**Background**

A pasture research group measures grass growth across many paddocks. Walking the paddocks takes too long, and a tractor marks the turf. The group needs a solar-assisted, unmanned four-wheel rover platform that leaves a base, passes under two-wire fences, carries instruments to measuring points and returns to charge.

**Goals**

- Carry 20 kg of instruments on top, and withstand a 200 N push by hand there.
- Reach at least 5 km/h on level pasture, and cover 8 km on one charge.
- Run on 24 V, and last 0.85 h at a steady 1,440 W.
- Climb 20° for short stretches, and hold there with the power off.
- Turn on the spot on turf. Any driven wheel must take short peaks of 58 N m.
- Carry at least 90 W of solar panels.
- Stop by hand from either end, by radio, and on touching an obstacle ahead.
- If it dies in the field, it can be pushed or towed home.

**Constraints**

- At most 1,300 mm long, 1,100 mm wide and 650 mm high, with at least 140 mm of ground clearance.
- Mass 155 kg without instruments.
- It takes common small-trailer wheels: four M12 x 1.5 studs on a 101.6 mm circle, 62 mm centre hole.
- It works in rain, mud and long grass, in air up to 35 °C.
- If the battery can give off gas, its enclosure is ventilated to EN 62485-2.
- One rover a year.
- The maker is an agricultural engineering workshop with machining, sheet-metal, welding and assembly departments. Outside firms supply castings, mouldings, rubber, printed parts, plating, electronics and catalogue drive components.

The designer's answer:

**What the paddock asks of each wheel**

I expect about 164 kg of rover, so with 20 kg of instruments each wheel carries 184 × 9.81 / 4 = 451 N. A 20° slope pulls back with 617 N. Rolling drag at 0.08 adds 136 N. On a 428 mm tyre that is 753 × 0.214 / 4 = 40 N m per wheel. For bumps I load the frame at 3 g.

**Skid steering on a short wheelbase**

Steered wheels would scrub less. To spin on the spot they must swing about 35°, and each tyre then takes about 400 mm of width. Within 1,100 mm that leaves some 300 mm between the tyres, and two batteries side by side already need 342 mm. So the axles are fixed, and the two sides run at different speeds.

Scrubbing torque grows with wheelbase over track. At 520 over 780 mm and a grip of 0.7, a wheel needs 0.7 × 451 × 520/780 × 0.214 = 45 N m. A wheelbase equal to the track would need 68 N m, above the 58 N m peak. At 520 mm the tyres still stand 92 mm apart.

**Sixty kilograms in the middle**

Two 12 V, 110 Ah gel blocks sit side by side between the axles. One at each end, about 0.4 m out, would add 60 × 0.4² = 9.6 kg m² to every turn. The middle position also frees one end of the body for power gear and the other for navigation.

**An upright motor in each corner**

A motor in line with its axle is 202 mm long with brake and encoder. Two facing each other take 404 of the 500 mm between the drive brackets, which leaves 48 mm each for a 1:40 reducer. A size 40 worm gearbox turns the motor upright instead. Its price is efficiency: about 70%.

The drive is rated 23 N m at 15 A, or 1.53 N m/A, so 58 N m takes 38 A. The slope takes 26 A, above the motor's continuous 21 A, so steep climbs must be short. At 3,000 rpm the wheel turns at 75 rpm, which is 6.0 km/h. A worm can creep, so each motor has a spring-applied 1 N m brake, worth 40 N m at the wheel.

**Keeping the wheel off the gearbox**

The gearbox has an 18 mm bore. A tyre sliding sideways puts 0.7 × 451 × 0.214 = 68 N m of bending into the axle, and the overhang adds more. Carried by the gearbox alone, the 18 mm section would see about 225 MPa, reversing at every turn.

So a turned 6061 housing reaches into the rim and holds a 6005 bearing 56 mm from the wheel's middle. The bending there is 68 + 25 = 93 N m, under 70 MPa nominal at the 23.9 mm circlip groove. The bearing floats 0.8 mm each way, because the gearbox locates the axle.

The C45 axle drives a flange through an 18 mm square. Four M6 screws clamp that flange to the hub and hold about 4 × 10.5 kN × 0.14 × 23 mm = 135 N m by friction. With the screws out, the hub turns freely on a bush and the rover can be towed.

**A frame and skin without tooling**

One rover a year rules out moulds and dies. The frame is S235 square tube, 25 x 25 x 1.6 mm, sawn, drilled, MIG welded and painted. At 3 g the batteries put about 73 N m into an inner cross member at its rivet holes, or 82 MPa. The drive brackets are folded from 5 mm steel, and gearbox and axle housing share one 60 mm bore in each.

The skin is 2 mm 5052, laser cut and folded where needed, and blind riveted on sealant. Floor and end-panel flanges have gaps of 2 to 3 mm that take up welding errors and are then closed. Axles, hubs, housings and spacers are turned.

**A deck that lifts off**

The deck is a 940 x 1,080 mm folded pan on welded 6063 tubes. It carries two 50 W panels and one of 10 W. They leave no room for fixings between them, so a rack for the instruments bolts to four M6 rivet nuts in the outriggers' tips, 912 x 520 mm apart and just outside the panels. Two pointed pins draw it into place from 11 mm aside, and they are placed so that it fits one way round only. Four toggle latches squeeze a foam gasket from 6 to 4 mm.

**Current, stops and leads**

Each side's two motors share one 150 A controller channel and draw 76 A at the peak. The supply passes a 250 A fuse, a keyed isolator and a contactor. Copper bars join neighbouring studs, 35 mm² leads complete the supply, and the motors have leads of 6 mm².

The stop button at the rear, the mushroom button in front and a radio relay lie in series with a latch relay, which feeds the contactor and brake coils. A safety edge on the deck's leading skirt opens the same latch. Leads from the front motors run in two trays beside the batteries, and none crosses a turning joint.

**Air and gas**

A 120 mm fan blows in through a filter, and the air leaves through screened floor windows. An estimated 90 m³/h carries 30 W/K, so 500 W of loss warms it by at most about 17 K, less what the skin sheds. Battery gas collects under the deck. Ten 16 mm holes through each end beam give 20 cm² per end, where EN 62485-2 asks for 15.

**Building and servicing**

The frame is welded and painted first, then floor and side walls go on. Gearmotors are lowered from above into their floor windows, followed by axle cartridges built on the bench, and then the hubs. The power plate and electronics shelf are filled outside and screwed in. End panels, wheels, batteries and deck follow. For service, the rack is unbolted with its instruments, the deck's plug is pulled from outside, the latches are opened and the deck lifts away. The floor filters come out from below.

**Check against the brief**

- Payload and hand push: strong enough over the stiffeners, where 200 N at an outrigger's tip gives 30 MPa, where welded 6063-T6 yields at about 65. The deck's free corners are to be tested. Mounting the instruments: met by the four M6 points, for a rack that is made to suit them and bridges the panels. At 3 g each point bears 20 × 3 × 9.81 / 4 = 147 N, less than those 200 N. Anything placed there shades the cells, and the charge lost to it is to be tested.
- Speed: met, 6.0 km/h at rated motor speed.
- Range: to be tested. I estimate 1.7 h at 850 W, about 10 km at top speed.
- Running on 24 V: met, with two 12 V blocks in series.
- 0.85 h at 1,440 W: to be tested. It draws 60 A × 0.85 h = 51 Ah from blocks rated 110 Ah at a much slower discharge.
- Climbing 20°: within peak torque. The upper wheels are lighter and slip first, so at a grip of 0.7 the lower ones need about 50 of their 58 N m. At 0.5 on wet turf they need all 58, so the lithium pack must take off its 30 kg, which leaves 58 × 154 / 184 = 49. The time before the motors overheat is to be tested.
- Holding on 20°: met. The lower wheels need about 35 N m on dry turf, and about 44 at a grip of 0.5 on wet turf. A worm that drives at 70% passes back only about 2 − 1/0.7 = 57%, so with its friction each brake's 40 N m holds 40 / 0.57 = 70.
- Turning on the spot: to be tested. At a grip of 0.9 the need reaches 58 N m, so on the grippiest ground the rover turns only in an arc, a miss until the lighter pack brings that to 49 too.
- 58 N m peaks: met in the axle, key and flange, which stay below yield. The 18 mm seat sees 51 MPa of shear and the key 59 MPa of pressure, where C45 yields at about 200 and 340, and the flange holds 135 N m. Fatigue at keyway and circlip groove has to be worked out. The gearbox's strength and the drive's output at 38 A are to be tested.
- Solar: met, 110 W unshaded.
- Stops by hand and radio: met, as either button or the relay alone cuts the contactor and brake coils.
- Stop on touch: missed for low obstacles. The edge lies about 500 mm up, so a lamb lying down passes under it. It is also 900 mm wide, narrower than the tyres, and nothing senses contact in reverse. Both ends need a safety edge wider than the tyres, just above the 140 mm clearance, and a sensor that slows the rover until the edge's give covers its braking distance: from 6.0 km/h down a 20° slope at least 1.67² / (2 × (0.7 × cos 20° − sin 20°) × 9.81) = 0.45 m, while the permitted length leaves only 0.18 m beyond the tyres at each end. The edges' mounts, their give and the sensor have to be worked out, and whether long grass or the foot of a 20° slope sets them off is to be tested.
- Pushing or towing: met, with 0.08 × 184 × 9.81 = 144 N on the level, after removing four caps and sixteen screws. That frees the brakes too, so a rigid drawbar and two wheel chocks come with the rover, and the chocks are set before the screws come out and stay until the drawbar is hitched.
- Size: met, 1,144 x 967 x 576 mm over isolator key, safety edge, tyres and antenna dome. Rack and instruments may rise at most 120 mm above the deck.
- Passing under fences: not shown. The group has yet to give the lower wire's height.
- Clearance: met, 164 mm under the gearboxes.
- Mass: missed by about 9 kg. Batteries 60, wheels with axles 33, armatures 8 and the rest 63 make 164 kg. The batteries are the first place to save. A lithium iron phosphate pack of the same 2.6 kWh, under 30 kg, must replace them; it costs more, needs its own regulator, and must give the motors' peak of 4 × 38 = 152 A and take their braking current even when full. Where that current goes when the pack refuses it, full or below freezing, has to be worked out.
- Wheel fitting: met, with four M12 x 1.5 studs on 101.6 mm and a 61.8 mm pilot.
- Rain, mud and long grass: to be tested, also for stalks round the hubs and in the floor filters.
- Air at 35 °C: to be tested. Inside it may reach 35 + 17 = 52 °C, and the limits of battery and electronics have to be compared with that first.
- Gas: missed with the gel blocks, whose airflow is also to be tested. The holes give 20 cm² per end, but foam filters cover them. The standard also keeps sparks 28.8 × ∛(8 × 110) = 276 mm from the valves, and the motors' brushes are about 250 mm away, a miss with these blocks. The lithium pack gives off no gas in normal use, so it needs no such test.

There is no suspension. On rough ground only the tyres and a little frame twist keep four wheels down.

The model that follows has neither the low safety edges with their sensors nor the lithium pack, and both hold up its release. The rack, the drawbar and the chocks are not drawn either.

design.py (build123d, millimetres) builds the pieces and their assembly, and ends with product, the parts list, where each made piece names the folder of its shop programs. Its other words: bodies: what moves as one, the first standing still; joins: how the copies of a body hold; joints: a tree, each at 0 in the pose drawn; holds_by: the pair that keeps a setting, or hand, or load; couples: gears, screws, belts and cables; rolls: how it runs on the floor; cables: drawn only; order: each copy with the way it comes from, and how far; show: about six seconds of the product at work; along: threaded on before the wire is fixed; carries: the load of its use; yearly: how many are made in a year; spec: the ratings, loads, sizes and flows of such a product; drives: what moves each axis; tools: tool points with their payload; unit: two parts of one bought reducer or screw. Part 1 of 4:

FILE: design.py
"""Agri-Rover: a skid-steered pasture robot with four worm-geared wheels under a solar deck.

x runs across, y along and z up. End A, with the control panel, faces -y; the rover drives toward +y.
"""
import math

from build123d import *


# ---- Running gear
TRACK, WHEELBASE = 780, 520
TYRE_D, TYRE_W = 428, 186
AXLE_Z = TYRE_D / 2
LUGS, LUG_H = 15, 16  # on each half of the tread
LUG_RUN = [(-9, 0, 26), (30, 13, 19), (100, 27, 27)]  # from the middle of the tread, degrees round it, width
RIB_R, RIB_W, RIB_H = 140, 6, 2  # the kerbing rib round each sidewall
RIM_SEAT_D, RIM_LIP_D, RIM_WELL_D, RIM_W, RIM_T = 203, 242, 172, 152, 2  # 8 x 6 inch rim
DISC_T, PILOT_D, STUD_PCD, STUD_D = 3, 62, 101.6, 13  # 4 x 101.6 wheel fitting, M12 x 1.5 studs
VALVE_R, VALVE_Z, VALVE_LEAN = 93, 38, 38

# ---- Frame of square tube
TUBE, TUBE_WALL, BEAM_WALL, TUBE_R = 25, 1.6, 2, 3  # steel frame, aluminium deck beams
FRAME_W, FRAME_L, FRAME_BOTTOM, FRAME_TOP = 560, 1000, 255, 499
RAIL_X, RAIL_Y = (FRAME_W - TUBE) / 2, (FRAME_L - TUBE) / 2
LOW_Z, HIGH_Z, MID_Z = FRAME_BOTTOM + TUBE / 2, FRAME_TOP - TUBE / 2, (FRAME_BOTTOM + FRAME_TOP) / 2
SILL_Z = FRAME_BOTTOM + TUBE
CROSS_L, POST_L = FRAME_W - 2 * TUBE, FRAME_TOP - FRAME_BOTTOM - 2 * TUBE
BAY_L = 340  # battery bay, between the inner cross members
BRACKET_T, BRACKET_W, BRACKET_WING, BRACKET_BOTTOM = 5, 150, 35, AXLE_Z - 50
INNER_Y = (BAY_L + TUBE) / 2
OUTER_Y = INNER_Y + TUBE + BRACKET_W
BRACKET_Y, BRACKET_X = (INNER_Y + OUTER_Y) / 2, CROSS_L / 2
MOUNT_X, MOUNT_HOLE, ROD_HOLE, BREATHER_HOLE = 135, 9, 11, 4  # M6 and M8 rivet nuts; a closed tube breathes while it is welded
LUG_W, LUG_HOLE = 40, 10.5  # four plates in the frame, for the deck's pins and the towing eyes
LUG_X, PIN_Z, TOW_Z = (CROSS_L - LUG_W) / 2, FRAME_TOP - TUBE_R, SILL_Z + LUG_W / 2
PINS_AT = [(LUG_X, -130), (-LUG_X, 80)]  # unlike, so that the deck fits one way round only
PIN_D, PIN_L, PIN_NOSE, PIN_TIP, PIN_SHANK_D = 24, 29, 16, 3, LUG_HOLE - 0.2  # the nose draws the deck in from 11 mm aside

# ---- Skin
SKIN, BEND_R = 2, 2
SKIN_BOTTOM = FRAME_BOTTOM - SKIN
WALL_X, PANEL_Y = FRAME_W / 2 + SKIN, FRAME_L / 2 + SKIN
WALL_L, PANEL_FLANGE = 995, 24
FLANGE_GAP, PACKER_W = 2, 19  # an end panel's flanges clear the walls by this much; it takes up weld, paint and folds, and a packer then fills it
FLANGE_X = WALL_X + FLANGE_GAP + SKIN
FLOOR_GAP = 3  # the floor clears brackets, gearboxes and walls by this much; it takes up the welded frame's errors, and is then sealed
RIVET_HOLE, SMALL_RIVET_HOLE, LOW_RIVET_Z = 5, 4.1, 264
SIDE_RIVETS_Y, END_RIVETS_X = (-420, -210, 0, 210, 420), (-237, 0, 237)
FACE_RIVETS_Z, FLANGE_RIVETS_Z = (327, 450), (296, 386)
FLOOR_RIVETS_Y, FLOOR_RIVETS_X = (-440, -100, 100, 440), (-90, 90)
FLOOR_RIVETS = [(s * RAIL_X, y) for s in (-1, 1) for y in FLOOR_RIVETS_Y] + [(x, s * y) for s in (-1, 1) for y in (INNER_Y, OUTER_Y, RAIL_Y)
    for x in FLOOR_RIVETS_X]
WALL_RIVETS = [(y, z) for y in SIDE_RIVETS_Y for z in (LOW_RIVET_Z, HIGH_Z)] + [(s * INNER_Y, MID_Z) for s in (-1, 1)]
FACE_RIVETS = [(x, LOW_RIVET_Z) for x in END_RIVETS_X] + [(s * RAIL_X, z) for s in (-1, 1) for z in FACE_RIVETS_Z] + [(0, HIGH_Z)]

# ---- Air: a fan at end B blows in through a filter; the air passes the motors, and leaves through the floor at both ends
FAN_AT, FAN_W, FAN_T, FAN_FLANGE, FAN_BORE, FAN_HUB, FAN_STRUT, FAN_PITCH = (0, 400), 120, 38, 5, 115.6, 54, 4.5, 105
FAN_HOLES = [(a * FAN_PITCH / 2, b * FAN_PITCH / 2) for a in (-1, 1) for b in (-1, 1)]
VENT_W, VENT_T, VENT_H, VENT_MAT, VENT_COLLAR, VENT_BEAD = 130, 2.5, 20, 8, 62, 0.6  # the collar's radius, and the bead that holds the louvre
GUARD_T, GUARD_BAR, GUARD_RINGS = 2.5, 2, range(22, 60, 7)  # on the fan's inner side, for when the deck is off
SLOT_W, GRILLE_PITCH, GRILLE_ROWS = 8, 11, 10
FLOOR_SLOT_L, FLOOR_SLOTS, FLOOR_MAT, FLOOR_MAT_T, MAT_T = 55, (19, 65, 14, 2), (290, 160), 8, 6  # two pitches and two counts: 119 cm2 at each end
FLOOR_WINDOW, FLOOR_WINDOW_X, GRILLE_STANDOFF_HOLE = (123, 120), 66.5, 7.1  # mat and grille hang under the floor, and come off from outside
GRILLE_BOLTS, GRILLE_Z = [(a * 75, b * 70) for a in (-1, 1) for b in (-1, 1)], SKIN_BOTTOM - FLOOR_MAT_T
FLOOR_STANDOFFS = [(x, e * BRACKET_Y + y) for e in (-1, 1) for x, y in GRILLE_BOLTS]
GAS_HOLE, GAS_X = 16, range(40, 161, 30)  # hydrogen leaves just under the deck: 20 cm2 at each end, where EN 62485-2 asks for 15

# ---- Deck
DECK_W, DECK_L, DECK_Z, DECK_EDGE, CORNER_GAP = 940, 1080, 530, 28, 0.3
BEAM_X, BEAM_Z = WALL_X - TUBE / 2, DECK_Z - SKIN - TUBE / 2  # stiffeners
BEAM_L, OUTRIGGER_L = 2 * (WALL_X - TUBE), 183
RACK_X = 456  # M6 points for an instrument rack, between the panels' edges and the deck's
RACK_POINTS = [(a * RACK_X, b * WHEELBASE / 2) for b in (-1, 1) for a in (-1, 1)]
GASKET_W, GASKET_T = 10, 6  # soft closed-cell foam, squeezed to 4 by about 250 N at each latch
SOLAR_W, SOLAR_L, SOLAR_X, SOLAR_Y, SOLAR_MARGIN = 442, 880, 224, 95, 14
STRIP_W, STRIP_L, STRIP_Y, STRIP_MARGIN = 670, 160, -445, 17
SOLAR_T, SOLAR_SCREW_IN = 2, 8
SOLAR_SCREWS = [(s * SOLAR_X + a * (SOLAR_W / 2 - SOLAR_SCREW_IN), SOLAR_Y + b * (SOLAR_L / 2 - SOLAR_SCREW_IN)) for s in (-1, 1) for a in (-1, 1)
                for b in (-1, 1)]
STRIP_SCREWS = 4  # along each long edge
SOLAR_SCREWS += [((k / (STRIP_SCREWS - 1) - 0.5) * (STRIP_W - 2 * SOLAR_SCREW_IN), STRIP_Y + b * (STRIP_L / 2 - SOLAR_SCREW_IN)) for k in range(STRIP_SCREWS)
                 for b in (-1, 1)]
OUTLET, OUTLET_H, SOLAR_OUTLET_Y, STRIP_OUTLET_Y = 22, 15, -310, -460  # lead boxes under the panels
LAMP_X, LAMP_Y, LAMP_STUD_X, LAMP_HOLE = 412, -462, 22, 12  # beacon on the left, dome on the right
BEACON_D, BEACON_BASE, BEACON_H = 74, 10, 35
DOME_D, DOME_BASE, DOME_H = 82, 8, 46
JUNCTION_Y, JUNCTION, GROMMET_Y, GROMMET_HOLE = -400, (90, 60, 22), -420, 12
LAMP_LEAD_D, LAMP_LEADS, LAMP_BORE = 3, [(0, -2.2), (-1.9, 1.1), (1.9, 1.1)], 8  # a grommet's three ways, for the leads of beacon, dome and edge
EDGE_L, EDGE_H, EDGE_REACH, EDGE_RAIL, EDGE_NOSE, EDGE_Z = 900, 24, 32, 10, 14, DECK_Z - 16  # a safety edge on the deck's leading skirt
EDGE_RIVETS_X, EDGE_LEAD_X, EDGE_LEAD_HOLE = range(-400, 401, 200), BEAM_X + 2, 6  # as seen from end B
DECK_LEAD_D, DECK_LEAD_HOLE = 11, 16
SOCKET_AT, SOCKET_D, SOCKET_H, SOCKET_DEPTH, PLUG_H = (-32, 442), 25, 14, 20, 46  # outside on the right wall, between the wheels
GUIDE_W, GUIDE_L, GUIDE_Y, GUIDE_Z, PIN_HOLE, PIN_SLOT = 52, 100, 105, BEAM_Z - TUBE / 2 + TUBE_R, 25, 33  # the plates that take the pins
LATCH_Y, LATCH_REACH, LATCH_HOLES, CATCH_BACK, CATCH_PITCH = 464, 26.2, (-11, -36), 9.5, 14  # toggle latch 75 x 25
LATCH_Z = BEAM_Z - CATCH_BACK - LATCH_REACH
LATCH_PIVOT, BAIL_PIVOT = (0, 0, 8.4), (-7, 0, 6)

# ---- Control panel: x across, z above the ground
METER_X, METER_CUTOUT, ROWS_Z = -192, (45, 26), (447, 400, 353)
SWITCHES = [(METER_X - 51, z) for z in ROWS_Z[:2]] + [(METER_X + 51, z) for z in ROWS_Z]
STOP_AT, START_AT = (-237, 315), (-159, 315)
SWITCH_D, BUTTON_D, SWITCH_DEPTH, METER_DEPTH = 16, 22, 36, 26
ISOLATOR_AT, ISOLATOR_FLANGE_D, ISOLATOR_SCREW_X, CAP_DROP = (197, 393), 58, 24, 100
ISOLATOR_BODY, ISOLATOR_STUD_Z, ISOLATOR_DEPTH = (50, 32), 16, 51.5  # upright, with a wall between its studs
SEAL_T, SEAL_GAP = 1, 0.8  # flat rubber under the isolator and under the outside screws, free and squeezed
CHARGE_AT, CHARGE_D = (-140, 395), 20  # on the panel of end B
MUSHROOM_AT, MUSHROOM_TRAVEL, MUSHROOM_DEPTH = (140, 430), 5, 47  # a second stop on that panel, which leads

# ---- Worm gearbox, size 40, and its motor
RATIO, WORM_Y, WORM_D = 40, 40, 20
CASE_W, CASE_H, CASE_NOSE, COVER_D = 71, 100, 70, 96
CASE_L, SKIRT_W, CASE_GASKET_T = CASE_H / 2 + CASE_NOSE, 105, 1.5  # foam, squeezed to 1
GEAR_FACE, SLEEVE_L, SLEEVE_D, OUTPUT_D = 36.5, 78, 30, 18
GEAR_PILOT, GEAR_PCD, GEAR_THREAD_L = 60, 75, 10  # the output face of size 40: four M6
M5_HOLE, M6_HOLE, M8_HOLE, LEAD_IN, EDGE_BREAK = 5.5, 6.6, 9, 0.5, 0.3
GEAR_X = BRACKET_X - BRACKET_T - GEAR_FACE
MOTOR_D, MOTOR_PILOT, MOTOR_PCD, MOTOR_THREAD_L, MOTOR_SHAFT_D = 90, 60, 75, 10, 11  # IEC 60072 frame 63, flange B14: four M5
MOTOR_Z, INPUT_FLANGE_T, YOKE_END, MOTOR_L, TAIL_L = 75, 7, 124, 156, 46
BOX_FACE, MOTOR_PLUG, MOTOR_PLUG_NOSE = -63.5, (36, 21, 32), (28, 8, 18)
LEADS_Y, LEADS_Z, LEAD_PITCH, WAY_D = BOX_FACE - MOTOR_PLUG[1] / 2, 122, 10, 6.4

# ---- Axle and hub; lengths count outward from the rover's middle
HOUSING_FLANGE_D, HOUSING_FLATS, HOUSING_FLANGE_T, HOUSING_D, HOUSING_BORE, HOUSING_PILOT_L, HOUSING_END = 120, (72, 110), 11, 61, 41, 1.9, 355
HOUSING_SCREWS, HEAD_HOLE = [(a * 24, b * 47) for a in (-1, 1) for b in (-1, 1)], 11  # four M6, up and along; the heads of the gearbox's screws clock it
BEARING = (25, 47, 12)  # 6005
BEARING_AT, CLIP_GROOVE_D, CLIP_GROOVE_W, SEAL_AT = 328, 49.5, 1.85, 352
RING_T, RING_GROOVE_D, RING_GROOVE_W, SHIM = 1.2, 23.9, 1.5, (25, 35, 1)  # DIN 471 25 x 1.2, DIN 988; the groove is wide, so that the spacer clamps the ring
SLEEVE_IN, SLEEVE_OUT, SPACER_BORE = GEAR_X - SLEEVE_L / 2, GEAR_X + SLEEVE_L / 2, 26
AXLE_START, AXLE_STEP, LAND_AT, AXLE_END = SLEEVE_IN + 1.5, SLEEVE_OUT + 1.5, BEARING_AT - 5, 407.5
COLLAR_D, COLLAR_AT, COLLAR_END, COLLAR_NOSE = 30, BEARING_AT + BEARING[2], 355, 2
SLIP, RUN, GRIP = 0.02, 0.03, 0.01  # taken off a sliding and a running seat, added to the bearing's seat
FLOAT = 0.8  # the gearbox locates the axle lengthwise; the wheel's bearing floats so far each way
SHOULDER_AT, CLIP_AT = BEARING_AT - FLOAT, COLLAR_AT + FLOAT
HOUSING_PILOT_D, HOUSING_FILLET = GEAR_PILOT - 2 * SLIP, 1
V_RING_W, V_RING_BODY = 7, 5.5  # VA-45, 9 wide free: its fitted width and its body's; the housing's end is its counterface, 60 across
END_THREAD_L, END_DRILL_D, END_DRILL_L, END_CENTRE_D, END_WASHER_D, END_WASHER_T = 20, 6.8, 25, 10, 29, 5
SHAFT_COVER_T, SHAFT_COVER_H = 5, 20
HUB_FLOAT = 0.3  # the hub's end play when it runs free
HUB_START, HUB_PILOT_END, HUB_END, HUB_D, HUB_BOSS_D, HUB_FLANGE_D, HUB_FLANGE_T = COLLAR_END + SHIM[2] + HUB_FLOAT, 392, 398, 45, 58, 128, 8
HUB_FACE, HUB_PILOT_D, HUB_FILLET, HUB_CHAMFER = TRACK / 2 - DISC_T, PILOT_D - 0.2, 4, 0.8
BUSH, HUB_BORE, HUB_RECESS_D, HUB_RECESS_L = (25, 28, 30), 26, 33, 10  # ISO 3547; only the bush touches the axle
DRIVE_KEY, DRIVE_KEY_AT, DRIVE_KEY_DEPTH = (6, 6, 50), 225, 3.5  # DIN 6885 A: width, height, length
SQUARE, SQUARE_AT, SQUARE_NOSE = 18, 388.5, 2.3  # the axle's square end: 34 MPa on its flats at 58 N m, if the end bolt's clamp took nothing
DRIVER_T, DRIVER_BOSS_D, DRIVER_PCD = 10, 32, 46  # the drive flange; its four M6 of class 10.9 at 13 N m hold 135 N m by friction
DRIVER_END, DRIVER_THREAD_L, DRIVER_DRILL_L = HUB_END + DRIVER_T, 12, 14
HUB_CAP_END, HUB_CAP_WALL, HUB_CAP_STRETCH = 423, 1.5, 0.6
INNER_RING_AT = BEARING_AT - RING_T
RING_GROOVE_AT = INNER_RING_AT - 0.1

# ---- Batteries
BATTERY, BATTERY_X, POLE_Y, POLE_H = (171, 330, 215), 86.5, 140, 3
TRAY_W, PAD_T, ROD_L = 350, 3, 230
BEARER_X = (TRAY_W + TUBE) / 2
BATTERY_Z = FRAME_BOTTOM + SKIN + PAD_T
BATTERY_TOP = BATTERY_Z + BATTERY[2]
POLE_Z = BATTERY_TOP + POLE_H
CLAMP_W, CLAMP_H, CLAMP_L = 40, 20, 410
BAR_W, BAR_T, BAR_HOLE, BAR_END = 24, 3, 9, 13
FUSE_Y, FUSE_H, FUSE_PITCH, TERMINAL_L, LONG_TERMINAL_L = -175, 15, 34, 14, 18  # all power terminals are M8
LOCK_WASHER, PLAIN_WASHER = (8.8, 14.8, 2), (6.4, 12, 1.6)  # DIN 127 B M8, ISO 7089 M6
PALM_W, PALM_T, FERRULE_D, FERRULE_BORE, FERRULE_L, FERRULE_END = CABLE_LUG = 16, 2.4, 10.6, 8.2, 15, 31  # 35 mm2
BRANCH_LUG, PALM_HOLE = (14, 1.2, 5.8, 3.6, 7, 22), 8.4  # 6 mm2
BOOT_H, LOOP_TURN = 18, 200  # the contactor's lug points away from the isolator, so that their lead makes a loop

# ---- Power plate at end A and shelf at end B
PLATE_T, NUT_HEAD, BUFFER_H, FOOT_T, CLINCH_HOLE, STANDOFF_HOLE = 3, 1.5, 20, 4, 5.4, 4.2
PLATE_Z = SILL_Z + NUT_HEAD + PLATE_T
SHELF_Z = PLATE_Z + BUFFER_H
PLATE_W, PLATE_NEAR, PLATE_FAR, WINGS_W, WINGS_NEAR = 300, 172, 472, 500, 352
CONTROLLER_AT, CONTROLLER, CONTROLLER_FEET = (0, -275), (228, 116, 40), [(a * 100, b * 64.5) for a in (-1, 1) for b in (-1, 1)]
MINUS_X, PLUS_X, STUDS_Y, STUD_SEAT = -17.5, 70, -320, 43.5
WAYS_Y, WAY_Z, WAY_BLOCK_W = {"B red": -224, "B black": -240, "A black": -252, "A red": -270}, 20, 14  # the motors' terminals, at each end of it
WAY_DEPTH = 12  # a lead goes this far into its clamp
SENSOR, SENSOR_WINDOW, SENSORS_AT = (20, 14, 30), 10, [(s * 141, WAYS_Y[way]) for way in ("A red", "B red") for s in (-1, 1)]
SHUNT_AT, SHUNT_PITCH = ((MINUS_X - BATTERY_X) / 2, -380), BATTERY_X + MINUS_X
CONTACTOR_AT, CONTACTOR_H, CONTACTOR_PITCH, RISER_Y = (PLUS_X, -430), 92, 32, -365
DIODE_AT, DIODE = (-5, CONTACTOR_AT[1]), (36, 60, CONTACTOR_H - 4)
RESISTOR_X, RESISTOR_W, TAB_W, TAB_T = -27, 10, 14, 0.8
REGULATOR_AT, REGULATOR, REGULATOR_WAYS = (185, -432), (90, 70, 32), [(x, 12) for x in (-37, -27, -15, -3)]  # charger, panels, plus and minus
FUSE_BOX_AT, FUSE_BOX, FUSE_BOX_WAYS = (-72, -452), (40, 24, 22), [(12, 6), (-12, 6)]  # in and out
CUTOUT_AT, CUTOUT, CUTOUT_WAYS = (-72, -418), (40, 32, 22), [(12, -8), (12, 8), (-12, -8), (-12, 8)]  # plus and minus in, plus and minus out
COMPUTER_AT, COMPUTER = (-55, 270), (130, 100, 40)
GNSS_AT, GNSS = (95, 270), (80, 60, 28)
CONVERTER_AT, CONVERTER = (-70, 420), (74, 60, 30)
RADIO_AT, RADIO = (70, 420), (50, 36, 16)
MODEM_AT, MODEM = (65, 345), (70, 44, 22)
GYRO_AT, GYRO = (75, 205), (36, 30, 14)
TERMINALS_AT, TERMINAL_BLOCK, TERMINAL_PITCH, TERMINAL_DEPTH = (-60, 355), (64, 20, 16), 10, 4
EAR, SHUNT_EAR, CONTACTOR_EAR = 6, 53, 37
PLATE_UNITS = [(CONTROLLER_AT[0] + x, CONTROLLER_AT[1] + y) for x, y in CONTROLLER_FEET]
PLATE_UNITS += [(x + s * ear, y) for (x, y), ear in ((SHUNT_AT, SHUNT_EAR), (CONTACTOR_AT, CONTACTOR_EAR)) for s in (-1, 1)]
PLATE_UNITS += [(x + s * (size[0] / 2 + EAR), y) for (x, y), size in ((REGULATOR_AT, REGULATOR), (DIODE_AT, DIODE), (FUSE_BOX_AT, FUSE_BOX),
                                                                     (CUTOUT_AT, CUTOUT)) for s in (-1, 1)]
PLATE_UNITS += [(x, y + s * (SENSOR[0] / 2 + EAR)) for x, y in SENSORS_AT for s in (-1, 1)]
SHELF_UNITS = [(x + s * (size[0] / 2 + EAR), y) for (x, y), size in ((COMPUTER_AT, COMPUTER), (GNSS_AT, GNSS), (CONVERTER_AT, CONVERTER), (RADIO_AT, RADIO),
                                                                    (MODEM_AT, MODEM), (GYRO_AT, GYRO), (TERMINALS_AT, TERMINAL_BLOCK)) for s in (-1, 1)]
PLATE_MOUNTS, SHELF_MOUNTS = ([(s * MOUNT_X, end * y) for s in (-1, 1) for y in (INNER_Y, OUTER_Y)] for end in (-1, 1))
DUCT_X, DUCT_W, DUCT_H, DUCT_L, DUCT_RIVETS = 222.5, 53, 30, 390, (-11, 11)

# ---- Control board; its holes and sockets are placed in the rover's x and y
BOARD_AT, BOARD, STANDOFF_H = (-179, -417), (138, 102, 1.6), 8
BOARD_Z = PLATE_Z - PLATE_T + STANDOFF_H
BOARD_TOP, BOARD_R = BOARD_Z + BOARD[2], 3
BOARD_HOLES = [(-115, -371), (-115, -463), (-243, -371), (-215, -463), (-172, -425)]
COMB_X = (-160, -149, -138, -127)
BOARD_SOCKETS = {
    "A left tail": (COMB_X[0], -380), "A right tail": (COMB_X[1], -380), "B left tail": (COMB_X[2], -380), "B right tail": (COMB_X[3], -380),
    "end B": (-161, -406), "controller": (-147, -406), "deck": (-136, -406), "computer": (-123, -406),
    "contactor": (-122, -426), "supply": (-122, -444), "panel": (METER_X, -450),
}

UP = (Align.CENTER, Align.CENTER, Align.MIN)
DOWN = (Align.CENTER, Align.CENTER, Align.MAX)


# ---------------------------------------------------------------- Features that many pieces share


def profile(*points):
    """Half a section through the z axis, from (radius, z) corners."""
    with BuildSketch(Plane.XZ) as half:
        Polygon(*points, align=None)
    return half.sketch


def barrel(d, z0, z1, at=((0, 0),), mode=Mode.ADD):
    """Upright cylinders from z0 to z1."""
    with Locations(*[(x, y, min(z0, z1)) for x, y in at]):
        Cylinder(d / 2, abs(z1 - z0), align=UP, mode=mode)


def bore(d, z0, z1, at=((0, 0),)):
    barrel(d, z0, z1, at, Mode.SUBTRACT)


def block(w, l, z0, z1, at=((0, 0),), r=0, mode=Mode.ADD):
    """Upright blocks of w x l from z0 to z1, with corners of radius r."""
    with BuildSketch(Plane.XY.offset(min(z0, z1)), mode=Mode.PRIVATE) as plan:
        with Locations(*at):
            RectangleRounded(w, l, r) if r else Rectangle(w, l)
    extrude(plan.sketch, amount=abs(z1 - z0), mode=mode)


def circle_of(pcd, count=4, start=45):
    return [(pcd / 2 * math.cos(math.radians(start + k * 360 / count)), pcd / 2 * math.sin(math.radians(start + k * 360 / count))) for k in range(count)]


def channel(width, depth, t, r, plane):
    """The section of a folded U: its web's outer face lies on 0, its flanges hang down."""
    with BuildSketch(plane) as u:
        Rectangle(width, depth, align=(Align.CENTER, Align.MAX))
        with Locations((0, -t)):
            Rectangle(width - 2 * t, depth, align=(Align.CENTER, Align.MAX), mode=Mode.SUBTRACT)
        fillet(u.vertices().group_by(Axis.Y)[-2], r)
        fillet(u.vertices().group_by(Axis.Y)[-1], r + t)
    return u.sketch


# ---------------------------------------------------------------- Frame and deck stiffeners

# A tube lies along x with its outer wall at -y. Holes: (wall, along the tube, off its middle, diameter).
# The holes that must meet those of a sheet are drilled after welding, through that sheet.
WALLS = {"outer": (0, -1, 0), "inner": (0, 1, 0), "top": (0, 0, 1), "under": (0, 0, -1)}
LOW_RIVET = LOW_RIVET_Z - LOW_Z
FLOOR_HOLES = [("under", x, 0, RIVET_HOLE) for x in FLOOR_RIVETS_X]
MOUNT_HOLES = [("top", s * MOUNT_X, 0, MOUNT_HOLE) for s in (-1, 1)]
FACE_HOLES = [("outer", z - MID_Z, 0, RIVET_HOLE) for z in FACE_RIVETS_Z]
SIDE_BEAM_HOLES = [("outer", s * LATCH_Y + k * CATCH_PITCH / 2, 0, SMALL_RIVET_HOLE) for s in (-1, 1) for k in (-1, 1)]
SIDE_BEAM_HOLES += [(wall, GROMMET_Y, 0, GROMMET_HOLE) for wall in ("outer", "inner")]
TUBES = {
    "Bottom side rail": (FRAME_L, [("outer", y, LOW_RIVET, RIVET_HOLE) for y in SIDE_RIVETS_Y] + [("under", y, 0, RIVET_HOLE) for y in FLOOR_RIVETS_Y]),
    "Top side rail": (FRAME_L, [("outer", y, 0, RIVET_HOLE) for y in SIDE_RIVETS_Y]),
    "Bottom end rail": (CROSS_L, [("outer", x, LOW_RIVET, RIVET_HOLE) for x in END_RIVETS_X] + FLOOR_HOLES),
    "Top end rail": (CROSS_L, [("outer", 0, 0, RIVET_HOLE)]),
    "Inner cross member": (CROSS_L, FLOOR_HOLES + MOUNT_HOLES + [("top", s * DUCT_X + x, 0, RIVET_HOLE) for s in (-1, 1) for x in DUCT_RIVETS]),
    "Outer cross member": (CROSS_L, FLOOR_HOLES + MOUNT_HOLES),
    "Battery bearer": (BAY_L, [("top", 0, 0, ROD_HOLE)]),
    "Left corner post": (POST_L, FACE_HOLES + [("top", z - MID_Z, 0, RIVET_HOLE) for z in FLANGE_RIVETS_Z]),
    "Right corner post": (POST_L, FACE_HOLES + [("under", z - MID_Z, 0, RIVET_HOLE) for z in FLANGE_RIVETS_Z]),
    "Middle post": (POST_L, [("outer", 0, 0, RIVET_HOLE)]),
    "Deck side beam": (FRAME_L, SIDE_BEAM_HOLES),
    "Deck lead beam": (FRAME_L, SIDE_BEAM_HOLES + [(wall, SOCKET_AT[0], 0, DECK_LEAD_HOLE) for wall in ("outer", "inner")]),
    "Deck end beam": (BEAM_L, [(wall, s * x, 0, GAS_HOLE) for wall in ("outer", "inner") for s in (-1, 1) for x in GAS_X]),
    "Deck middle beam": (BEAM_L, [("under", 0, 0, BREATHER_HOLE)]),
    "Deck outrigger": (OUTRIGGER_L, [("top", RACK_X - WALL_X - OUTRIGGER_L / 2, 0, MOUNT_HOLE)]),
}


def hole_mouth(wall, along, off):
    """Where a hole enters a tube."""
    out = Vector(WALLS[wall])
    return out * TUBE / 2 + Vector(along, off * abs(out.Z), off * abs(out.Y))


def wall_of(name):
    return BEAM_WALL if name.startswith("Deck") else TUBE_WALL


def square_tube(name):
    (length, holes), t = TUBES[name], wall_of(name)
    with BuildPart() as tube:
        with BuildSketch(Plane.YZ):
            RectangleRounded(TUBE, TUBE, TUBE_R)
            RectangleRounded(TUBE - 2 * t, TUBE - 2 * t, TUBE_R - t, mode=Mode.SUBTRACT)
        extrude(amount=length / 2, both=True)
        for wall, along, off, d in holes:
            with Locations(Plane(hole_mouth(wall, along, off), z_dir=WALLS[wall])):
                Hole(d / 2, 2 * t)
    return tube.part


def make_bottom_side_rail():
    return square_tube("Bottom side rail")


def make_top_side_rail():
    return square_tube("Top side rail")


def make_bottom_end_rail():
    return square_tube("Bottom end rail")


def make_top_end_rail():
    return square_tube("Top end rail")


def make_inner_cross_member():
    return square_tube("Inner cross member")


def make_outer_cross_member():
    return square_tube("Outer cross member")


def make_battery_bearer():
    return square_tube("Battery bearer")


def make_left_corner_post():
    return square_tube("Left corner post")


def make_right_corner_post():
    return square_tube("Right corner post")


def make_middle_post():
    return square_tube("Middle post")


def make_deck_side_beam():
    return square_tube("Deck side beam")


def make_deck_lead_beam():
    return square_tube("Deck lead beam")


def make_deck_end_beam():
    return square_tube("Deck end beam")


def make_deck_middle_beam():
    return square_tube("Deck middle beam")


def make_deck_outrigger():
    return square_tube("Deck outrigger")


def make_left_drive_bracket():
    """Folded U between two cross members; gearbox and axle housing share its bore, and each has its own four screws. The origin is on the axle."""
    with BuildPart() as bracket:  # welded along its top and wings only, on a bar through both bores of an end, so its seats stay flat
        start = Plane.XZ.offset(AXLE_Z - BRACKET_BOTTOM).shift_origin((BRACKET_Y - WHEELBASE / 2, BRACKET_BOTTOM - AXLE_Z, 0))
        extrude(channel(BRACKET_W, BRACKET_WING, BRACKET_T, BRACKET_T, start), amount=SILL_Z - BRACKET_BOTTOM, dir=(0, 1, 0))
        bore(GEAR_PILOT, -BRACKET_T, 0)
        chamfer(bracket.edges().filter_by(GeomType.CIRCLE).group_by(SortBy.RADIUS)[-1], EDGE_BREAK)
        bore(M6_HOLE, -BRACKET_T, 0, circle_of(GEAR_PCD))
        bore(6, -BRACKET_T, 0, [(along, up) for up, along in HOUSING_SCREWS])  # tapped M6
    return bracket.part


def make_right_drive_bracket():
    with BuildPart() as bracket:
        mirror(make_left_drive_bracket(), about=Plane.YZ)
    return bracket.part


def make_frame_lug():
    with BuildPart() as lug:
        block(LUG_W, LUG_W, -BRACKET_T, 0, r=2)
        bore(LUG_HOLE, -BRACKET_T, 0)
    return lug.part


def make_deck_pin():
    """Welded into a lug inside a top rail, clear of the gasket; it places the deck."""
    with BuildPart() as pin:
        barrel(PIN_SHANK_D, -BRACKET_T, 0)
        chamfer(pin.edges().sort_by(Axis.Z)[0], LEAD_IN)
        barrel(PIN_D, 0, PIN_L - PIN_NOSE)
        with Locations((0, 0, PIN_L)):
            Cone(PIN_D / 2, PIN_TIP / 2, PIN_NOSE, align=DOWN)
    return pin.part


def guide_plate(pin, length):
    """Welded to a side beam while the deck lies on the frame. The origin is on its pin, and a slot points at the other pin."""
    (x, y), across = pin, Vector(PINS_AT[1]) - Vector(PINS_AT[0])
    with BuildPart() as plate:
        block(GUIDE_W, GUIDE_L, 0, PLATE_T, [(math.copysign(BEAM_L / 2 - GUIDE_W / 2, x) - x, math.copysign(GUIDE_Y, y) - y)], r=3)
        with BuildSketch():
            SlotOverall(length, PIN_HOLE, rotation=math.degrees(math.atan2(across.Y, across.X))) if length > PIN_HOLE else Circle(PIN_HOLE / 2)
        extrude(amount=PLATE_T, mode=Mode.SUBTRACT)
    return plate.part


def make_deck_hole_plate():
    return guide_plate(PINS_AT[0], PIN_HOLE)


def make_deck_slot_plate():
    return guide_plate(PINS_AT[1], PIN_SLOT)


def make_battery_tray():
    with BuildPart() as tray:
        extrude(channel(TRAY_W, TUBE, SKIN, BEND_R, Plane.XZ), amount=BAY_L / 2, both=True)
        bore(120, -SKIN, 0, [(a * BATTERY_X, b * BAY_L / 4) for a in (-1, 1) for b in (-1, 1)])  # lightening
    return tray.part


def make_battery_pad():
    with BuildPart() as pad:
        block(TRAY_W - 2 * (SKIN + BEND_R), BATTERY[1] + 4, 0, PAD_T, r=5)
        bore(120, 0, PAD_T, [(a * BATTERY_X, b * BAY_L / 4) for a in (-1, 1) for b in (-1, 1)])
    return pad.part


def make_battery_clamp():
    with BuildPart() as clamp:
        extrude(channel(CLAMP_W, CLAMP_H, SKIN, BEND_R, Plane.YZ), amount=CLAMP_L / 2, both=True)
        bore(M8_HOLE, -SKIN, 0, [(s * BEARER_X, 0) for s in (-1, 1)])
    return clamp.part


# ---------------------------------------------------------------- Skin and deck


def make_floor():
    """With a window at each corner for the bracket, and for the gearbox to slide onto its pilot."""
    with BuildPart() as floor:
        with BuildSketch() as plan:
            RectangleRounded(FRAME_W - 2 * FLOOR_GAP, FRAME_L - 2 * FLOOR_GAP, 3)
            for a in (-1, 1):
                with Locations(*[(a * (BRACKET_X - BRACKET_WING / 2), b * BRACKET_Y) for b in (-1, 1)]):
                    Rectangle(BRACKET_WING + 2 * FLOOR_GAP, BRACKET_W + 2 * FLOOR_GAP, mode=Mode.SUBTRACT)
                with Locations(*[(a * (GEAR_X - 10), b * BRACKET_Y) for b in (-1, 1)]):
                    RectangleRounded(SLEEVE_L, CASE_L + 2 * FLOOR_GAP, 4, mode=Mode.SUBTRACT)
            fillet(plan.vertices().filter_by(lambda v: abs(abs(v.X) - BRACKET_X - FLOOR_GAP) < 1), 2 * BRACKET_T)
        extrude(amount=SKIN)
        bore(RIVET_HOLE, 0, SKIN, FLOOR_RIVETS)
        bore(GRILLE_STANDOFF_HOLE, 0, SKIN, FLOOR_STANDOFFS)
        block(*FLOOR_WINDOW, 0, SKIN, [(a * FLOOR_WINDOW_X, b * BRACKET_Y) for a in (-1, 1) for b in (-1, 1)], r=6, mode=Mode.SUBTRACT)  # the air leaves here
    return floor.part


def make_floor_filter():
    """Open-cell foam under the floor's windows, against spray and insects; it hangs on the grille's standoffs, and is washed."""
    with BuildPart() as mat:
        block(*FLOOR_MAT, -FLOOR_MAT_T, 0, r=5)
        bore(GRILLE_STANDOFF_HOLE, -FLOOR_MAT_T, 0, GRILLE_BOLTS)
    return mat.part


def make_floor_grille():
    """Holds a mat under the floor, and keeps stones off it."""
    with BuildPart() as grille:
        block(*FLOOR_MAT, -SKIN, 0, r=5)
        bore(M5_HOLE, -SKIN, 0, GRILLE_BOLTS)
        with BuildSketch():
            with GridLocations(*FLOOR_SLOTS):
                SlotOverall(FLOOR_SLOT_L, SLOT_W, rotation=90)
        extrude(amount=-SKIN, mode=Mode.SUBTRACT)
    return grille.part


def make_gas_filter():
    """The same foam over the holes of a deck end beam, under the deck's overhang."""
    with BuildPart() as mat:
        block(2 * (GAS_X[-1] + GAS_HOLE), TUBE - 2 * TUBE_R, 0, MAT_T, r=3)
    return mat.part


def make_gearbox_skirt():
    """Hugs a gearbox and closes the floor round it; it lies on butyl tape, and peels off to change the drive. x runs outward."""
    with BuildPart() as skirt:
        block(SKIRT_W, BRACKET_W - 2 * BRACKET_T, 0, PAD_T, [(GEAR_FACE - SKIRT_W / 2, 0)], r=BRACKET_T)
        block(2 * CASE_W, CASE_L - 0.9, 0, PAD_T, [(CASE_W / 2, 0)], mode=Mode.SUBTRACT)
    return skirt.part


def make_gearbox_gasket():
    """Closes the slot between bracket and gearbox case, over the cover's rim. The origin is on the axle, and y is up."""
    t = CASE_GASKET_T / 2
    with BuildPart() as gasket:
        block(CASE_L, CASE_H / 2 - 4, -t, t, [(CASE_NOSE - CASE_L / 2, CASE_H / 4 + 10)], r=2)
        bore(COVER_D - 0.5, -t, t)
    return gasket.part


def make_side_wall():
    """y is the height above the ground, and the outer face lies on z = 0."""
    with BuildPart() as wall:
        block(WALL_L, FRAME_TOP - SKIN_BOTTOM, -SKIN, 0, [(0, (FRAME_TOP + SKIN_BOTTOM) / 2)])
        bore(RIVET_HOLE, -SKIN, 0, WALL_RIVETS + [(s * RAIL_Y, z) for s in (-1, 1) for z in FLANGE_RIVETS_Z])
        bore(SMALL_RIVET_HOLE, -SKIN, 0, [(s * LATCH_Y, LATCH_Z + x) for s in (-1, 1) for x in LATCH_HOLES])
    return wall.part


def make_socket_wall():
    with BuildPart() as wall:
        add(make_side_wall())
        bore(SOCKET_D + 0.4, -SKIN, 0, [SOCKET_AT])
    return wall.part


def end_sheet():
    """An end of the body, with flanges that lap the side walls; it lies as the side wall does."""
    with BuildPart() as sheet:
        extrude(channel(2 * FLANGE_X, PANEL_FLANGE, SKIN, BEND_R, Plane.XZ.offset(-SKIN_BOTTOM)), amount=FRAME_TOP - SKIN_BOTTOM, dir=(0, 1, 0))
        bore(RIVET_HOLE, -SKIN, 0, FACE_RIVETS)
        with Locations(*[Location((0, z, RAIL_Y - PANEL_Y), (0, 90, 0)) for z in FLANGE_RIVETS_Z]):
            Cylinder(RIVET_HOLE / 2, 2 * FRAME_W, mode=Mode.SUBTRACT)
    return sheet.part


def make_corner_packer():
    """Slid in wet with sealant between wall and flange once the panel is on; a thinner or thicker strip is taken if the gap asks for it."""
    with BuildPart() as packer:
        block(PACKER_W, FRAME_TOP - SKIN_BOTTOM, -FLANGE_GAP, 0, [(0, (FRAME_TOP + SKIN_BOTTOM) / 2)], r=1)
        bore(RIVET_HOLE, -FLANGE_GAP, 0, [(0, z) for z in FLANGE_RIVETS_Z])
    return packer.part


def isolator_outline(play=0):
    """The isolator's body, as it passes the panel."""
    with BuildSketch() as outline:
        SlotOverall(ISOLATOR_BODY[0] + play, ISOLATOR_BODY[1] + play, rotation=90)
    return outline.sketch


def make_control_panel():
    with BuildPart() as panel:
        add(end_sheet())
        block(*METER_CUTOUT, -SKIN, 0, [(METER_X, z) for z in ROWS_Z[:2]], mode=Mode.SUBTRACT)
        bore(SWITCH_D + 0.4, -SKIN, 0, SWITCHES)
        bore(BUTTON_D + 0.4, -SKIN, 0, [STOP_AT, START_AT])
        extrude(Pos(*ISOLATOR_AT) * isolator_outline(0.5), amount=-SKIN, mode=Mode.SUBTRACT)
        bore(4.5, -SKIN, 0, [(ISOLATOR_AT[0] + s * ISOLATOR_SCREW_X, ISOLATOR_AT[1]) for s in (-1, 1)])
    return panel.part


def make_end_panel():
    with BuildPart() as panel:
        add(end_sheet())  # as at end A
        bore(CHARGE_D + 0.4, -SKIN, 0, [CHARGE_AT])
        bore(BUTTON_D + 0.3, -SKIN, 0, [MUSHROOM_AT])
        bore(LUG_HOLE + 1.5, -SKIN, 0, [(s * LUG_X, TOW_Z) for s in (-1, 1)])
        bore(4.5, -SKIN, 0, [(FAN_AT[0] + x, FAN_AT[1] + y) for x, y in FAN_HOLES])
        with BuildSketch():  # the fan's grille, which keeps filter and fingers from the blades
            for row in range(GRILLE_ROWS):
                y = (row - (GRILLE_ROWS - 1) / 2) * GRILLE_PITCH
                with Locations((FAN_AT[0], FAN_AT[1] + y)):
                    SlotCenterToCenter(round(math.sqrt((FAN_BORE - SLOT_W) ** 2 - 4 * y ** 2)), SLOT_W)
        extrude(amount=-SKIN, mode=Mode.SUBTRACT)
    return panel.part


def make_deck():
    """A shallow pan whose four edges are turned down and meet corner to corner."""
    fold, inside = SKIN + BEND_R, SKIN + CORNER_GAP  # the corners are then welded shut and dressed round, and the cut edges deburred
    with BuildPart() as deck:
        extrude(channel(DECK_W, DECK_EDGE, SKIN, BEND_R, Plane.XZ), amount=DECK_L / 2 - fold, both=True)
        extrude(channel(DECK_L, DECK_EDGE, SKIN, BEND_R, Plane.YZ), amount=DECK_W / 2 - fold, both=True)
        block(SKIN, DECK_L - 2 * inside, -DECK_EDGE, -fold, [(s * (DECK_W - SKIN) / 2, 0) for s in (-1, 1)])
        block(DECK_W - 2 * inside, SKIN, -DECK_EDGE, -fold, [(0, s * (DECK_L - SKIN) / 2) for s in (-1, 1)])
        bore(4.5, -SKIN, 0, SOLAR_SCREWS + [(s * LAMP_X + k * LAMP_STUD_X, LAMP_Y) for s in (-1, 1) for k in (-1, 1)])
        bore(LAMP_HOLE, -SKIN, 0, [(s * LAMP_X, LAMP_Y) for s in (-1, 1)])
        bore(MOUNT_HOLE, -SKIN, 0, RACK_POINTS)
        block(OUTLET + 2, OUTLET + 2, -SKIN, 0, [(-SOLAR_X, SOLAR_OUTLET_Y), (SOLAR_X, SOLAR_OUTLET_Y), (0, STRIP_OUTLET_Y)], r=3, mode=Mode.SUBTRACT)
        for d, places in ((SMALL_RIVET_HOLE, EDGE_RIVETS_X), (EDGE_LEAD_HOLE, [EDGE_LEAD_X])):  # for the safety edge
            with Locations(*[Plane((-x, DECK_L / 2, EDGE_Z - DECK_Z), z_dir=(0, 1, 0)) for x in places]):
                Hole(d / 2, SKIN)
    return deck.part


def make_deck_gasket():
    """A narrow ring on the top rails."""
    w, l = RAIL_X + BEAM_X, 2 * RAIL_Y
    with BuildPart() as gasket:
        block(w + GASKET_W, l + GASKET_W, -GASKET_T, 0, r=GASKET_W + 2)
        block(w - GASKET_W, l - GASKET_W, -GASKET_T, 0, r=2, mode=Mode.SUBTRACT)
    return gasket.part


def make_isolator_gasket():
    with BuildPart() as gasket:
        barrel(ISOLATOR_FLANGE_D, 0, SEAL_T)
        extrude(isolator_outline(), amount=SEAL_T, mode=Mode.SUBTRACT)
        bore(4.5, 0, SEAL_T, [(s * ISOLATOR_SCREW_X, 0) for s in (-1, 1)])
    return gasket.part


# ---------------------------------------------------------------- Axle, housing and hub: z runs outward, the key lies toward +x


def key_plane(at, depth, d):
    """The floor of a keyway in a shaft of diameter d."""
    return Plane((d / 2 - depth, 0, at), x_dir=(0, 0, 1), z_dir=(1, 0, 0))


SLEEVE_SEAT, SPACER_SEAT, BEARING_SEAT, HUB_SEAT = OUTPUT_D - SLIP, BEARING[0] - 0.4, BEARING[0] + GRIP, BUSH[0] - RUN
AXLE_SEATS = [(SLEEVE_SEAT, AXLE_START, AXLE_STEP), (BEARING_SEAT, LAND_AT, COLLAR_AT), (COLLAR_D, COLLAR_AT, COLLAR_END),
              (HUB_SEAT, COLLAR_END, AXLE_END)]  # ground
AXLE_OUTLINE = [  # (diameter, z), from the gearbox to the wheel
    (SLEEVE_SEAT - 2, AXLE_START), (SLEEVE_SEAT, AXLE_START + 1), (SLEEVE_SEAT, AXLE_STEP),
    (SPACER_SEAT - 2, AXLE_STEP), (SPACER_SEAT, AXLE_STEP + 1), (SPACER_SEAT, LAND_AT), (BEARING_SEAT, LAND_AT + LEAD_IN), (BEARING_SEAT, COLLAR_AT),
    (COLLAR_D - 2 * LEAD_IN, COLLAR_AT), (COLLAR_D, COLLAR_AT + LEAD_IN), (COLLAR_D, COLLAR_END - COLLAR_NOSE), (COLLAR_D - 1.5, COLLAR_END),
    (HUB_SEAT, COLLAR_END), (HUB_SEAT, AXLE_END - SQUARE_NOSE), (SQUARE - 2 * LEAD_IN, AXLE_END),
]
SQUARE_SEAT = SQUARE - SLIP


def make_axle():
    with BuildPart() as axle:
        revolve(profile((0, AXLE_START), *[(d / 2, z) for d, z in AXLE_OUTLINE], (0, AXLE_END)), Axis.Z)
        for end, inward in ((AXLE_START, 1), (AXLE_END, -1)):  # M8 for the end bolts, each with a 60 degree centre
            hole = [(0, 0), (END_CENTRE_D / 2, 0), (4, 1.7), (4, END_THREAD_L), (END_DRILL_D / 2, END_THREAD_L), (END_DRILL_D / 2, END_DRILL_L),
                    (0, END_DRILL_L + 2)]
            revolve(profile(*[(r, end + inward * depth) for r, depth in hole]), Axis.Z, mode=Mode.SUBTRACT)
        near, far = RING_GROOVE_AT, RING_GROOVE_AT + RING_GROOVE_W
        revolve(profile((RING_GROOVE_D / 2, near), (COLLAR_D / 2, near), (COLLAR_D / 2, far), (RING_GROOVE_D / 2, far)), Axis.Z, mode=Mode.SUBTRACT)
        with BuildSketch(key_plane(DRIVE_KEY_AT, DRIVE_KEY_DEPTH, OUTPUT_D)):
            SlotOverall(DRIVE_KEY[2], DRIVE_KEY[0])
        extrude(amount=DRIVE_KEY[1], mode=Mode.SUBTRACT)
        with BuildSketch(Plane.XY.offset(SQUARE_AT)):
            Circle(COLLAR_D / 2)
            Rectangle(SQUARE_SEAT, SQUARE_SEAT, mode=Mode.SUBTRACT)
        extrude(amount=AXLE_END - SQUARE_AT, mode=Mode.SUBTRACT)
    return axle.part

def make_axle_housing():
    """Carries the wheel's bearing out into the dish of the rim."""
    flange, pilot = BRACKET_X + HOUSING_FLANGE_T, BRACKET_X - HOUSING_PILOT_L
    with BuildPart() as housing:
        barrel(HOUSING_FLANGE_D, BRACKET_X, flange)
        barrel(HOUSING_D, flange, HOUSING_END)
        fillet(housing.edges().filter_by(GeomType.CIRCLE).filter_by_position(Axis.Z, flange, flange).sort_by(SortBy.RADIUS)[0], HOUSING_FILLET)
        barrel(HOUSING_PILOT_D, pilot, BRACKET_X)
        bore(HOUSING_BORE, pilot, SHOULDER_AT)
        bore(BEARING[1], SHOULDER_AT, HOUSING_END)
        bore(CLIP_GROOVE_D, CLIP_AT, CLIP_AT + CLIP_GROOVE_W)
        chamfer(housing.faces().sort_by(Axis.Z)[-1].edges(), LEAD_IN)
        chamfer(housing.faces().sort_by(Axis.Z)[0].edges(), EDGE_BREAK)
        block(*HOUSING_FLATS, pilot, HOUSING_END, mode=Mode.INTERSECT)
        bore(M6_HOLE, BRACKET_X, flange, HOUSING_SCREWS)
        bore(HEAD_HOLE, BRACKET_X, flange, circle_of(GEAR_PCD))
    return housing.part


def make_axle_spacer():
    """Lets the end bolt clamp the gearbox's sleeve, the inner circlip and the bearing against the axle's collar."""
    with BuildPart() as spacer:
        barrel(SLEEVE_D, SLEEVE_OUT, INNER_RING_AT)
        bore(SPACER_BORE, SLEEVE_OUT, INNER_RING_AT)
        chamfer(spacer.edges().filter_by(GeomType.CIRCLE).group_by(SortBy.RADIUS)[-1], EDGE_BREAK)
    return spacer.part


def make_end_washer():
    with BuildPart() as washer:
        barrel(END_WASHER_D, 0, END_WASHER_T)
        chamfer(washer.edges().sort_by(Axis.Z)[-1], 1)
        bore(M8_HOLE, 0, END_WASHER_T)
    return washer.part


def make_hub():
    """Screwed to the drive flange. With those screws out it runs free on its bush between collar and flange, so that a dead rover can be pushed or towed."""
    back = HUB_FACE - HUB_FLANGE_T
    with BuildPart() as hub:
        barrel(HUB_D, HUB_START, back)
        barrel(HUB_FLANGE_D, back, HUB_FACE)
        fillet(hub.edges().filter_by(GeomType.CIRCLE).filter_by_position(Axis.Z, back, back).sort_by(SortBy.RADIUS)[0], HUB_FILLET)
        barrel(HUB_PILOT_D, HUB_FACE, HUB_PILOT_END)
        barrel(HUB_BOSS_D, HUB_PILOT_END, HUB_END)
        bore(HUB_BORE, HUB_START, HUB_END)
        bore(BUSH[1], HUB_START, HUB_START + BUSH[2])
        bore(HUB_RECESS_D, HUB_END - HUB_RECESS_L, HUB_END)
        rims = hub.edges().filter_by(GeomType.CIRCLE)
        nose = rims.filter_by_position(Axis.Z, HUB_PILOT_END, HUB_PILOT_END).sort_by(SortBy.RADIUS)[-1]
        chamfer([nose, *rims.group_by(Axis.Z)[0], *rims.group_by(Axis.Z)[-1], *rims.group_by(SortBy.RADIUS)[-1]], HUB_CHAMFER)
        bore(STUD_D, back, HUB_FACE, circle_of(STUD_PCD, start=0))
        bore(6, HUB_END - DRIVER_THREAD_L, HUB_END, circle_of(DRIVER_PCD))  # tapped M6
        bore(5, HUB_END - DRIVER_DRILL_L, HUB_END, circle_of(DRIVER_PCD))
    return hub.part


def make_drive_flange():
    """The outer end bolt clamps it on the axle's square, against the shoulder behind the flats."""
    with BuildPart() as flange:
        barrel(DRIVER_BOSS_D, SQUARE_AT, HUB_END)
        barrel(HUB_BOSS_D, HUB_END, DRIVER_END)
        rims = flange.edges().filter_by(GeomType.CIRCLE)
        chamfer([*rims.group_by(Axis.Z)[0], *rims.group_by(SortBy.RADIUS)[-1]], HUB_CHAMFER)
        block(SQUARE, SQUARE, SQUARE_AT, DRIVER_END, mode=Mode.SUBTRACT)
        bore(M6_HOLE, HUB_END, DRIVER_END, circle_of(DRIVER_PCD))
    return flange.part


# ---------------------------------------------------------------- Plates, busbars and the board


def make_power_plate():
    """Carries the power gear, and spreads the controller's heat into the air that leaves under it."""
    with BuildPart() as plate:
        with BuildSketch(Plane.XY.offset(-PLATE_T)) as plan:
            with Locations((0, -(PLATE_NEAR + PLATE_FAR) / 2)):
                Rectangle(PLATE_W, PLATE_FAR - PLATE_NEAR)
            with Locations((0, -(WINGS_NEAR + PLATE_FAR) / 2)):
                Rectangle(WINGS_W, PLATE_FAR - WINGS_NEAR)
            fillet(plan.vertices(), 5)
        extrude(amount=PLATE_T)
        bore(6.6, -PLATE_T, 0, PLATE_MOUNTS)
        bore(CLINCH_HOLE, -PLATE_T, 0, PLATE_UNITS)
        bore(STANDOFF_HOLE, -PLATE_T, 0, BOARD_HOLES)
    return plate.part


def make_electronics_shelf():
    with BuildPart() as shelf:
        block(PLATE_W, PLATE_FAR - PLATE_NEAR, -PLATE_T, 0, [(0, (PLATE_NEAR + PLATE_FAR) / 2)], r=5)
        bore(6.6, -PLATE_T, 0, SHELF_MOUNTS)
        bore(CLINCH_HOLE, -PLATE_T, 0, SHELF_UNITS)
    return shelf.part


def make_cable_tray():
    with BuildPart() as tray:
        extrude(channel(DUCT_W, DUCT_H, SKIN, BEND_R, Plane.XZ), amount=DUCT_L / 2, both=True)
        bore(RIVET_HOLE, -SKIN, 0, [(x, s * INNER_Y) for s in (-1, 1) for x in DUCT_RIVETS])
        with BuildSketch():  # for cable ties
            with GridLocations(24, 110, 2, 3):
                SlotOverall(8, 3, rotation=90)
        extrude(amount=-SKIN, mode=Mode.SUBTRACT)
    return tray.part


def flat_busbar(pitch):
    with BuildPart() as bar:
        block(pitch + 2 * BAR_END, BAR_W, 0, BAR_T, r=4)
        bore(BAR_HOLE, 0, BAR_T, [(s * pitch / 2, 0) for s in (-1, 1)])
    return bar.part


def make_battery_link():
    return flat_busbar(2 * BATTERY_X)


def make_shunt_link():
    return flat_busbar(STUDS_Y - SHUNT_AT[1])


def make_diode_link():
    return flat_busbar(CONTACTOR_AT[0] - DIODE_AT[0])


def make_contactor_link():
    """A Z from the contactor down to the controller: its web lies on z = 0, and x runs down it."""
    drop, high, low = CONTACTOR_H + BAR_T - STUD_SEAT, CONTACTOR_AT[1] + CONTACTOR_PITCH / 2 - RISER_Y, STUDS_Y - RISER_Y
    with BuildPart() as bar:
        with BuildSketch(Plane.XZ) as side:
            Polygon((0, high - BAR_END), (0, 0), (drop, 0), (drop, low + BAR_END), (drop - BAR_T, low + BAR_END), (drop - BAR_T, BAR_T), (-BAR_T, BAR_T),
                    (-BAR_T, high - BAR_END), align=None)
            fillet(side.vertices().filter_by(lambda v: (round(v.X, 1), round(v.Y, 1)) in ((0, 0), (drop - BAR_T, BAR_T))), BAR_T)
            fillet(side.vertices().filter_by(lambda v: (round(v.X, 1), round(v.Y, 1)) in ((drop, 0), (-BAR_T, BAR_T))), 2 * BAR_T)
        extrude(amount=BAR_W / 2, both=True)
        with Locations(Location((0, 0, high), (0, 90, 0)), Location((drop, 0, low), (0, 90, 0))):
            Hole(BAR_HOLE / 2, 2 * BAR_T)
    return bar.part


def make_control_board():
    with BuildPart() as board:
        block(*BOARD[:2], 0, BOARD[2], r=BOARD_R)
        bore(3.2, 0, BOARD[2], [(x - BOARD_AT[0], y - BOARD_AT[1]) for x, y in BOARD_HOLES])
    return board.part


# ---------------------------------------------------------------- Bought: wheel; z runs outward from its middle


def both_halves(points):
    return [*points, *[(r, -z) for r, z in reversed(points) if z]]


def make_tyre():
    top, seat, bead, side = TYRE_D / 2, RIM_SEAT_D / 2, RIM_W / 2, TYRE_W / 2
    crown = top - LUG_H
    with BuildPart() as band:  # the room that the lugs stand in
        with BuildSketch(Plane.XZ):
            with BuildLine():
                ThreePointArc((top - 7, side - 27), (top, 0), (top - 7, 27 - side))
                for s in (1, -1):
                    ThreePointArc((top - 7, s * (side - 27)), (top - 20, s * (side - 7)), (153, s * (side - 5)))
                Polyline(*both_halves([(153, side - 5), (crown - 11, side - 24), (crown - 4, 0)]))
            make_face()
        revolve(axis=Axis.Z)
    with BuildPart() as lug:
        for z, turn, width in LUG_RUN:
            with BuildSketch(Plane.XY.offset(z).rotated((0, 0, turn + 130))):
                Polygon((140, -width / 2 - 9), (top + 4, -width / 2), (top + 4, width / 2), (140, width / 2 + 9), align=None)
        loft()
        add(band.part, mode=Mode.INTERSECT)
    with BuildPart() as tyre:
        with BuildSketch(Plane.XZ):
            with BuildLine():
                for wall, foot in ((0, bead), (7, bead - 11)):  # outside and inside of the casing
                    r, z = crown - 7 - wall, side - 22 - wall / 2
                    ThreePointArc((r, z), (crown - wall, 0), (r, -z))
                    for s in (1, -1):
                        ThreePointArc((seat + 14, s * foot), (150, s * (side - 3 - wall)), (r, s * z))
                for s in (1, -1):
                    Polyline((seat + 14, s * bead), (seat + 4, s * bead), (seat, s * (bead - 4)), (seat, s * (bead - 13)), (seat + 14, s * (bead - 11)))
            make_face()
        revolve(axis=Axis.Z)
        for s in (1, -1):
            foot, crest = s * (side - 7), s * (side - 4 + RIB_H)
            revolve(profile((RIB_R - RIB_W, foot), (RIB_R + RIB_W, foot), (RIB_R + RIB_W / 4, crest), (RIB_R - RIB_W / 4, crest)), Axis.Z)
        for half, start in ((lug.part, 0), (lug.part.mirror(Plane.XY), 180 / LUGS)):
            with PolarLocations(0, LUGS, start):
                add(half)
    return tyre.part


VALVE = Location((-VALVE_R, 0, VALVE_Z), (0, VALVE_LEAN, 0))


def make_rim():
    seat, well, flange = (RIM_SEAT_D - RIM_T) / 2, (RIM_WELL_D - RIM_T) / 2, (RIM_W + RIM_T) / 2
    line = both_halves([((RIM_LIP_D - RIM_T) / 2, flange + 10), (seat + 16, flange), (seat, flange), (seat, 61), (seat + 1.5, 57), (seat, 53),
                        (seat, 44), (well, 32)])
    with BuildPart() as rim:
        with BuildSketch(Plane.XZ):
            with BuildLine():
                FilletPolyline(*line, radius=4)
                offset(amount=RIM_T / 2)
            make_face()
        revolve(axis=Axis.Z)
        revolve(profile((PILOT_D / 2, 0), (68, 0), (74, 4), (80, 4), (well, -2), (well, -18), (well - 4, -18), (well - 4, -2), (78.5, 1), (75, 1),
                        (69, -DISC_T), (PILOT_D / 2 + 1, -DISC_T), (PILOT_D / 2, 1 - DISC_T)), Axis.Z)  # the pressed disc
        with PolarLocations(STUD_PCD / 2, 4):
            CounterSinkHole(7, 8.2, DISC_T, 60)
        with Locations(VALVE):
            Hole(5.6, 5)
    return rim.part


def make_valve():
    with BuildPart() as valve:
        revolve(profile((0, -5), (7, -5), (7, -1.4), (5.6, -1.4), (5.6, 1.4), (6.8, 2), (4, 16), (4, 20), (4.8, 20), (4.8, 30), (4, 31), (0, 31)), Axis.Z)
    return valve.part


def make_wheel_stud():
    with BuildPart() as stud:
        knurl = STUD_D / 2 + 0.05  # the splines are drawn as a plain band
        revolve(profile((0, -4), (8.5, -4), (9.5, -3), (9.5, 0), (knurl, 0), (knurl, HUB_FLANGE_T - 1), (6, HUB_FLANGE_T), (6, 29), (5, 30), (0, 30)), Axis.Z)
    return stud.part
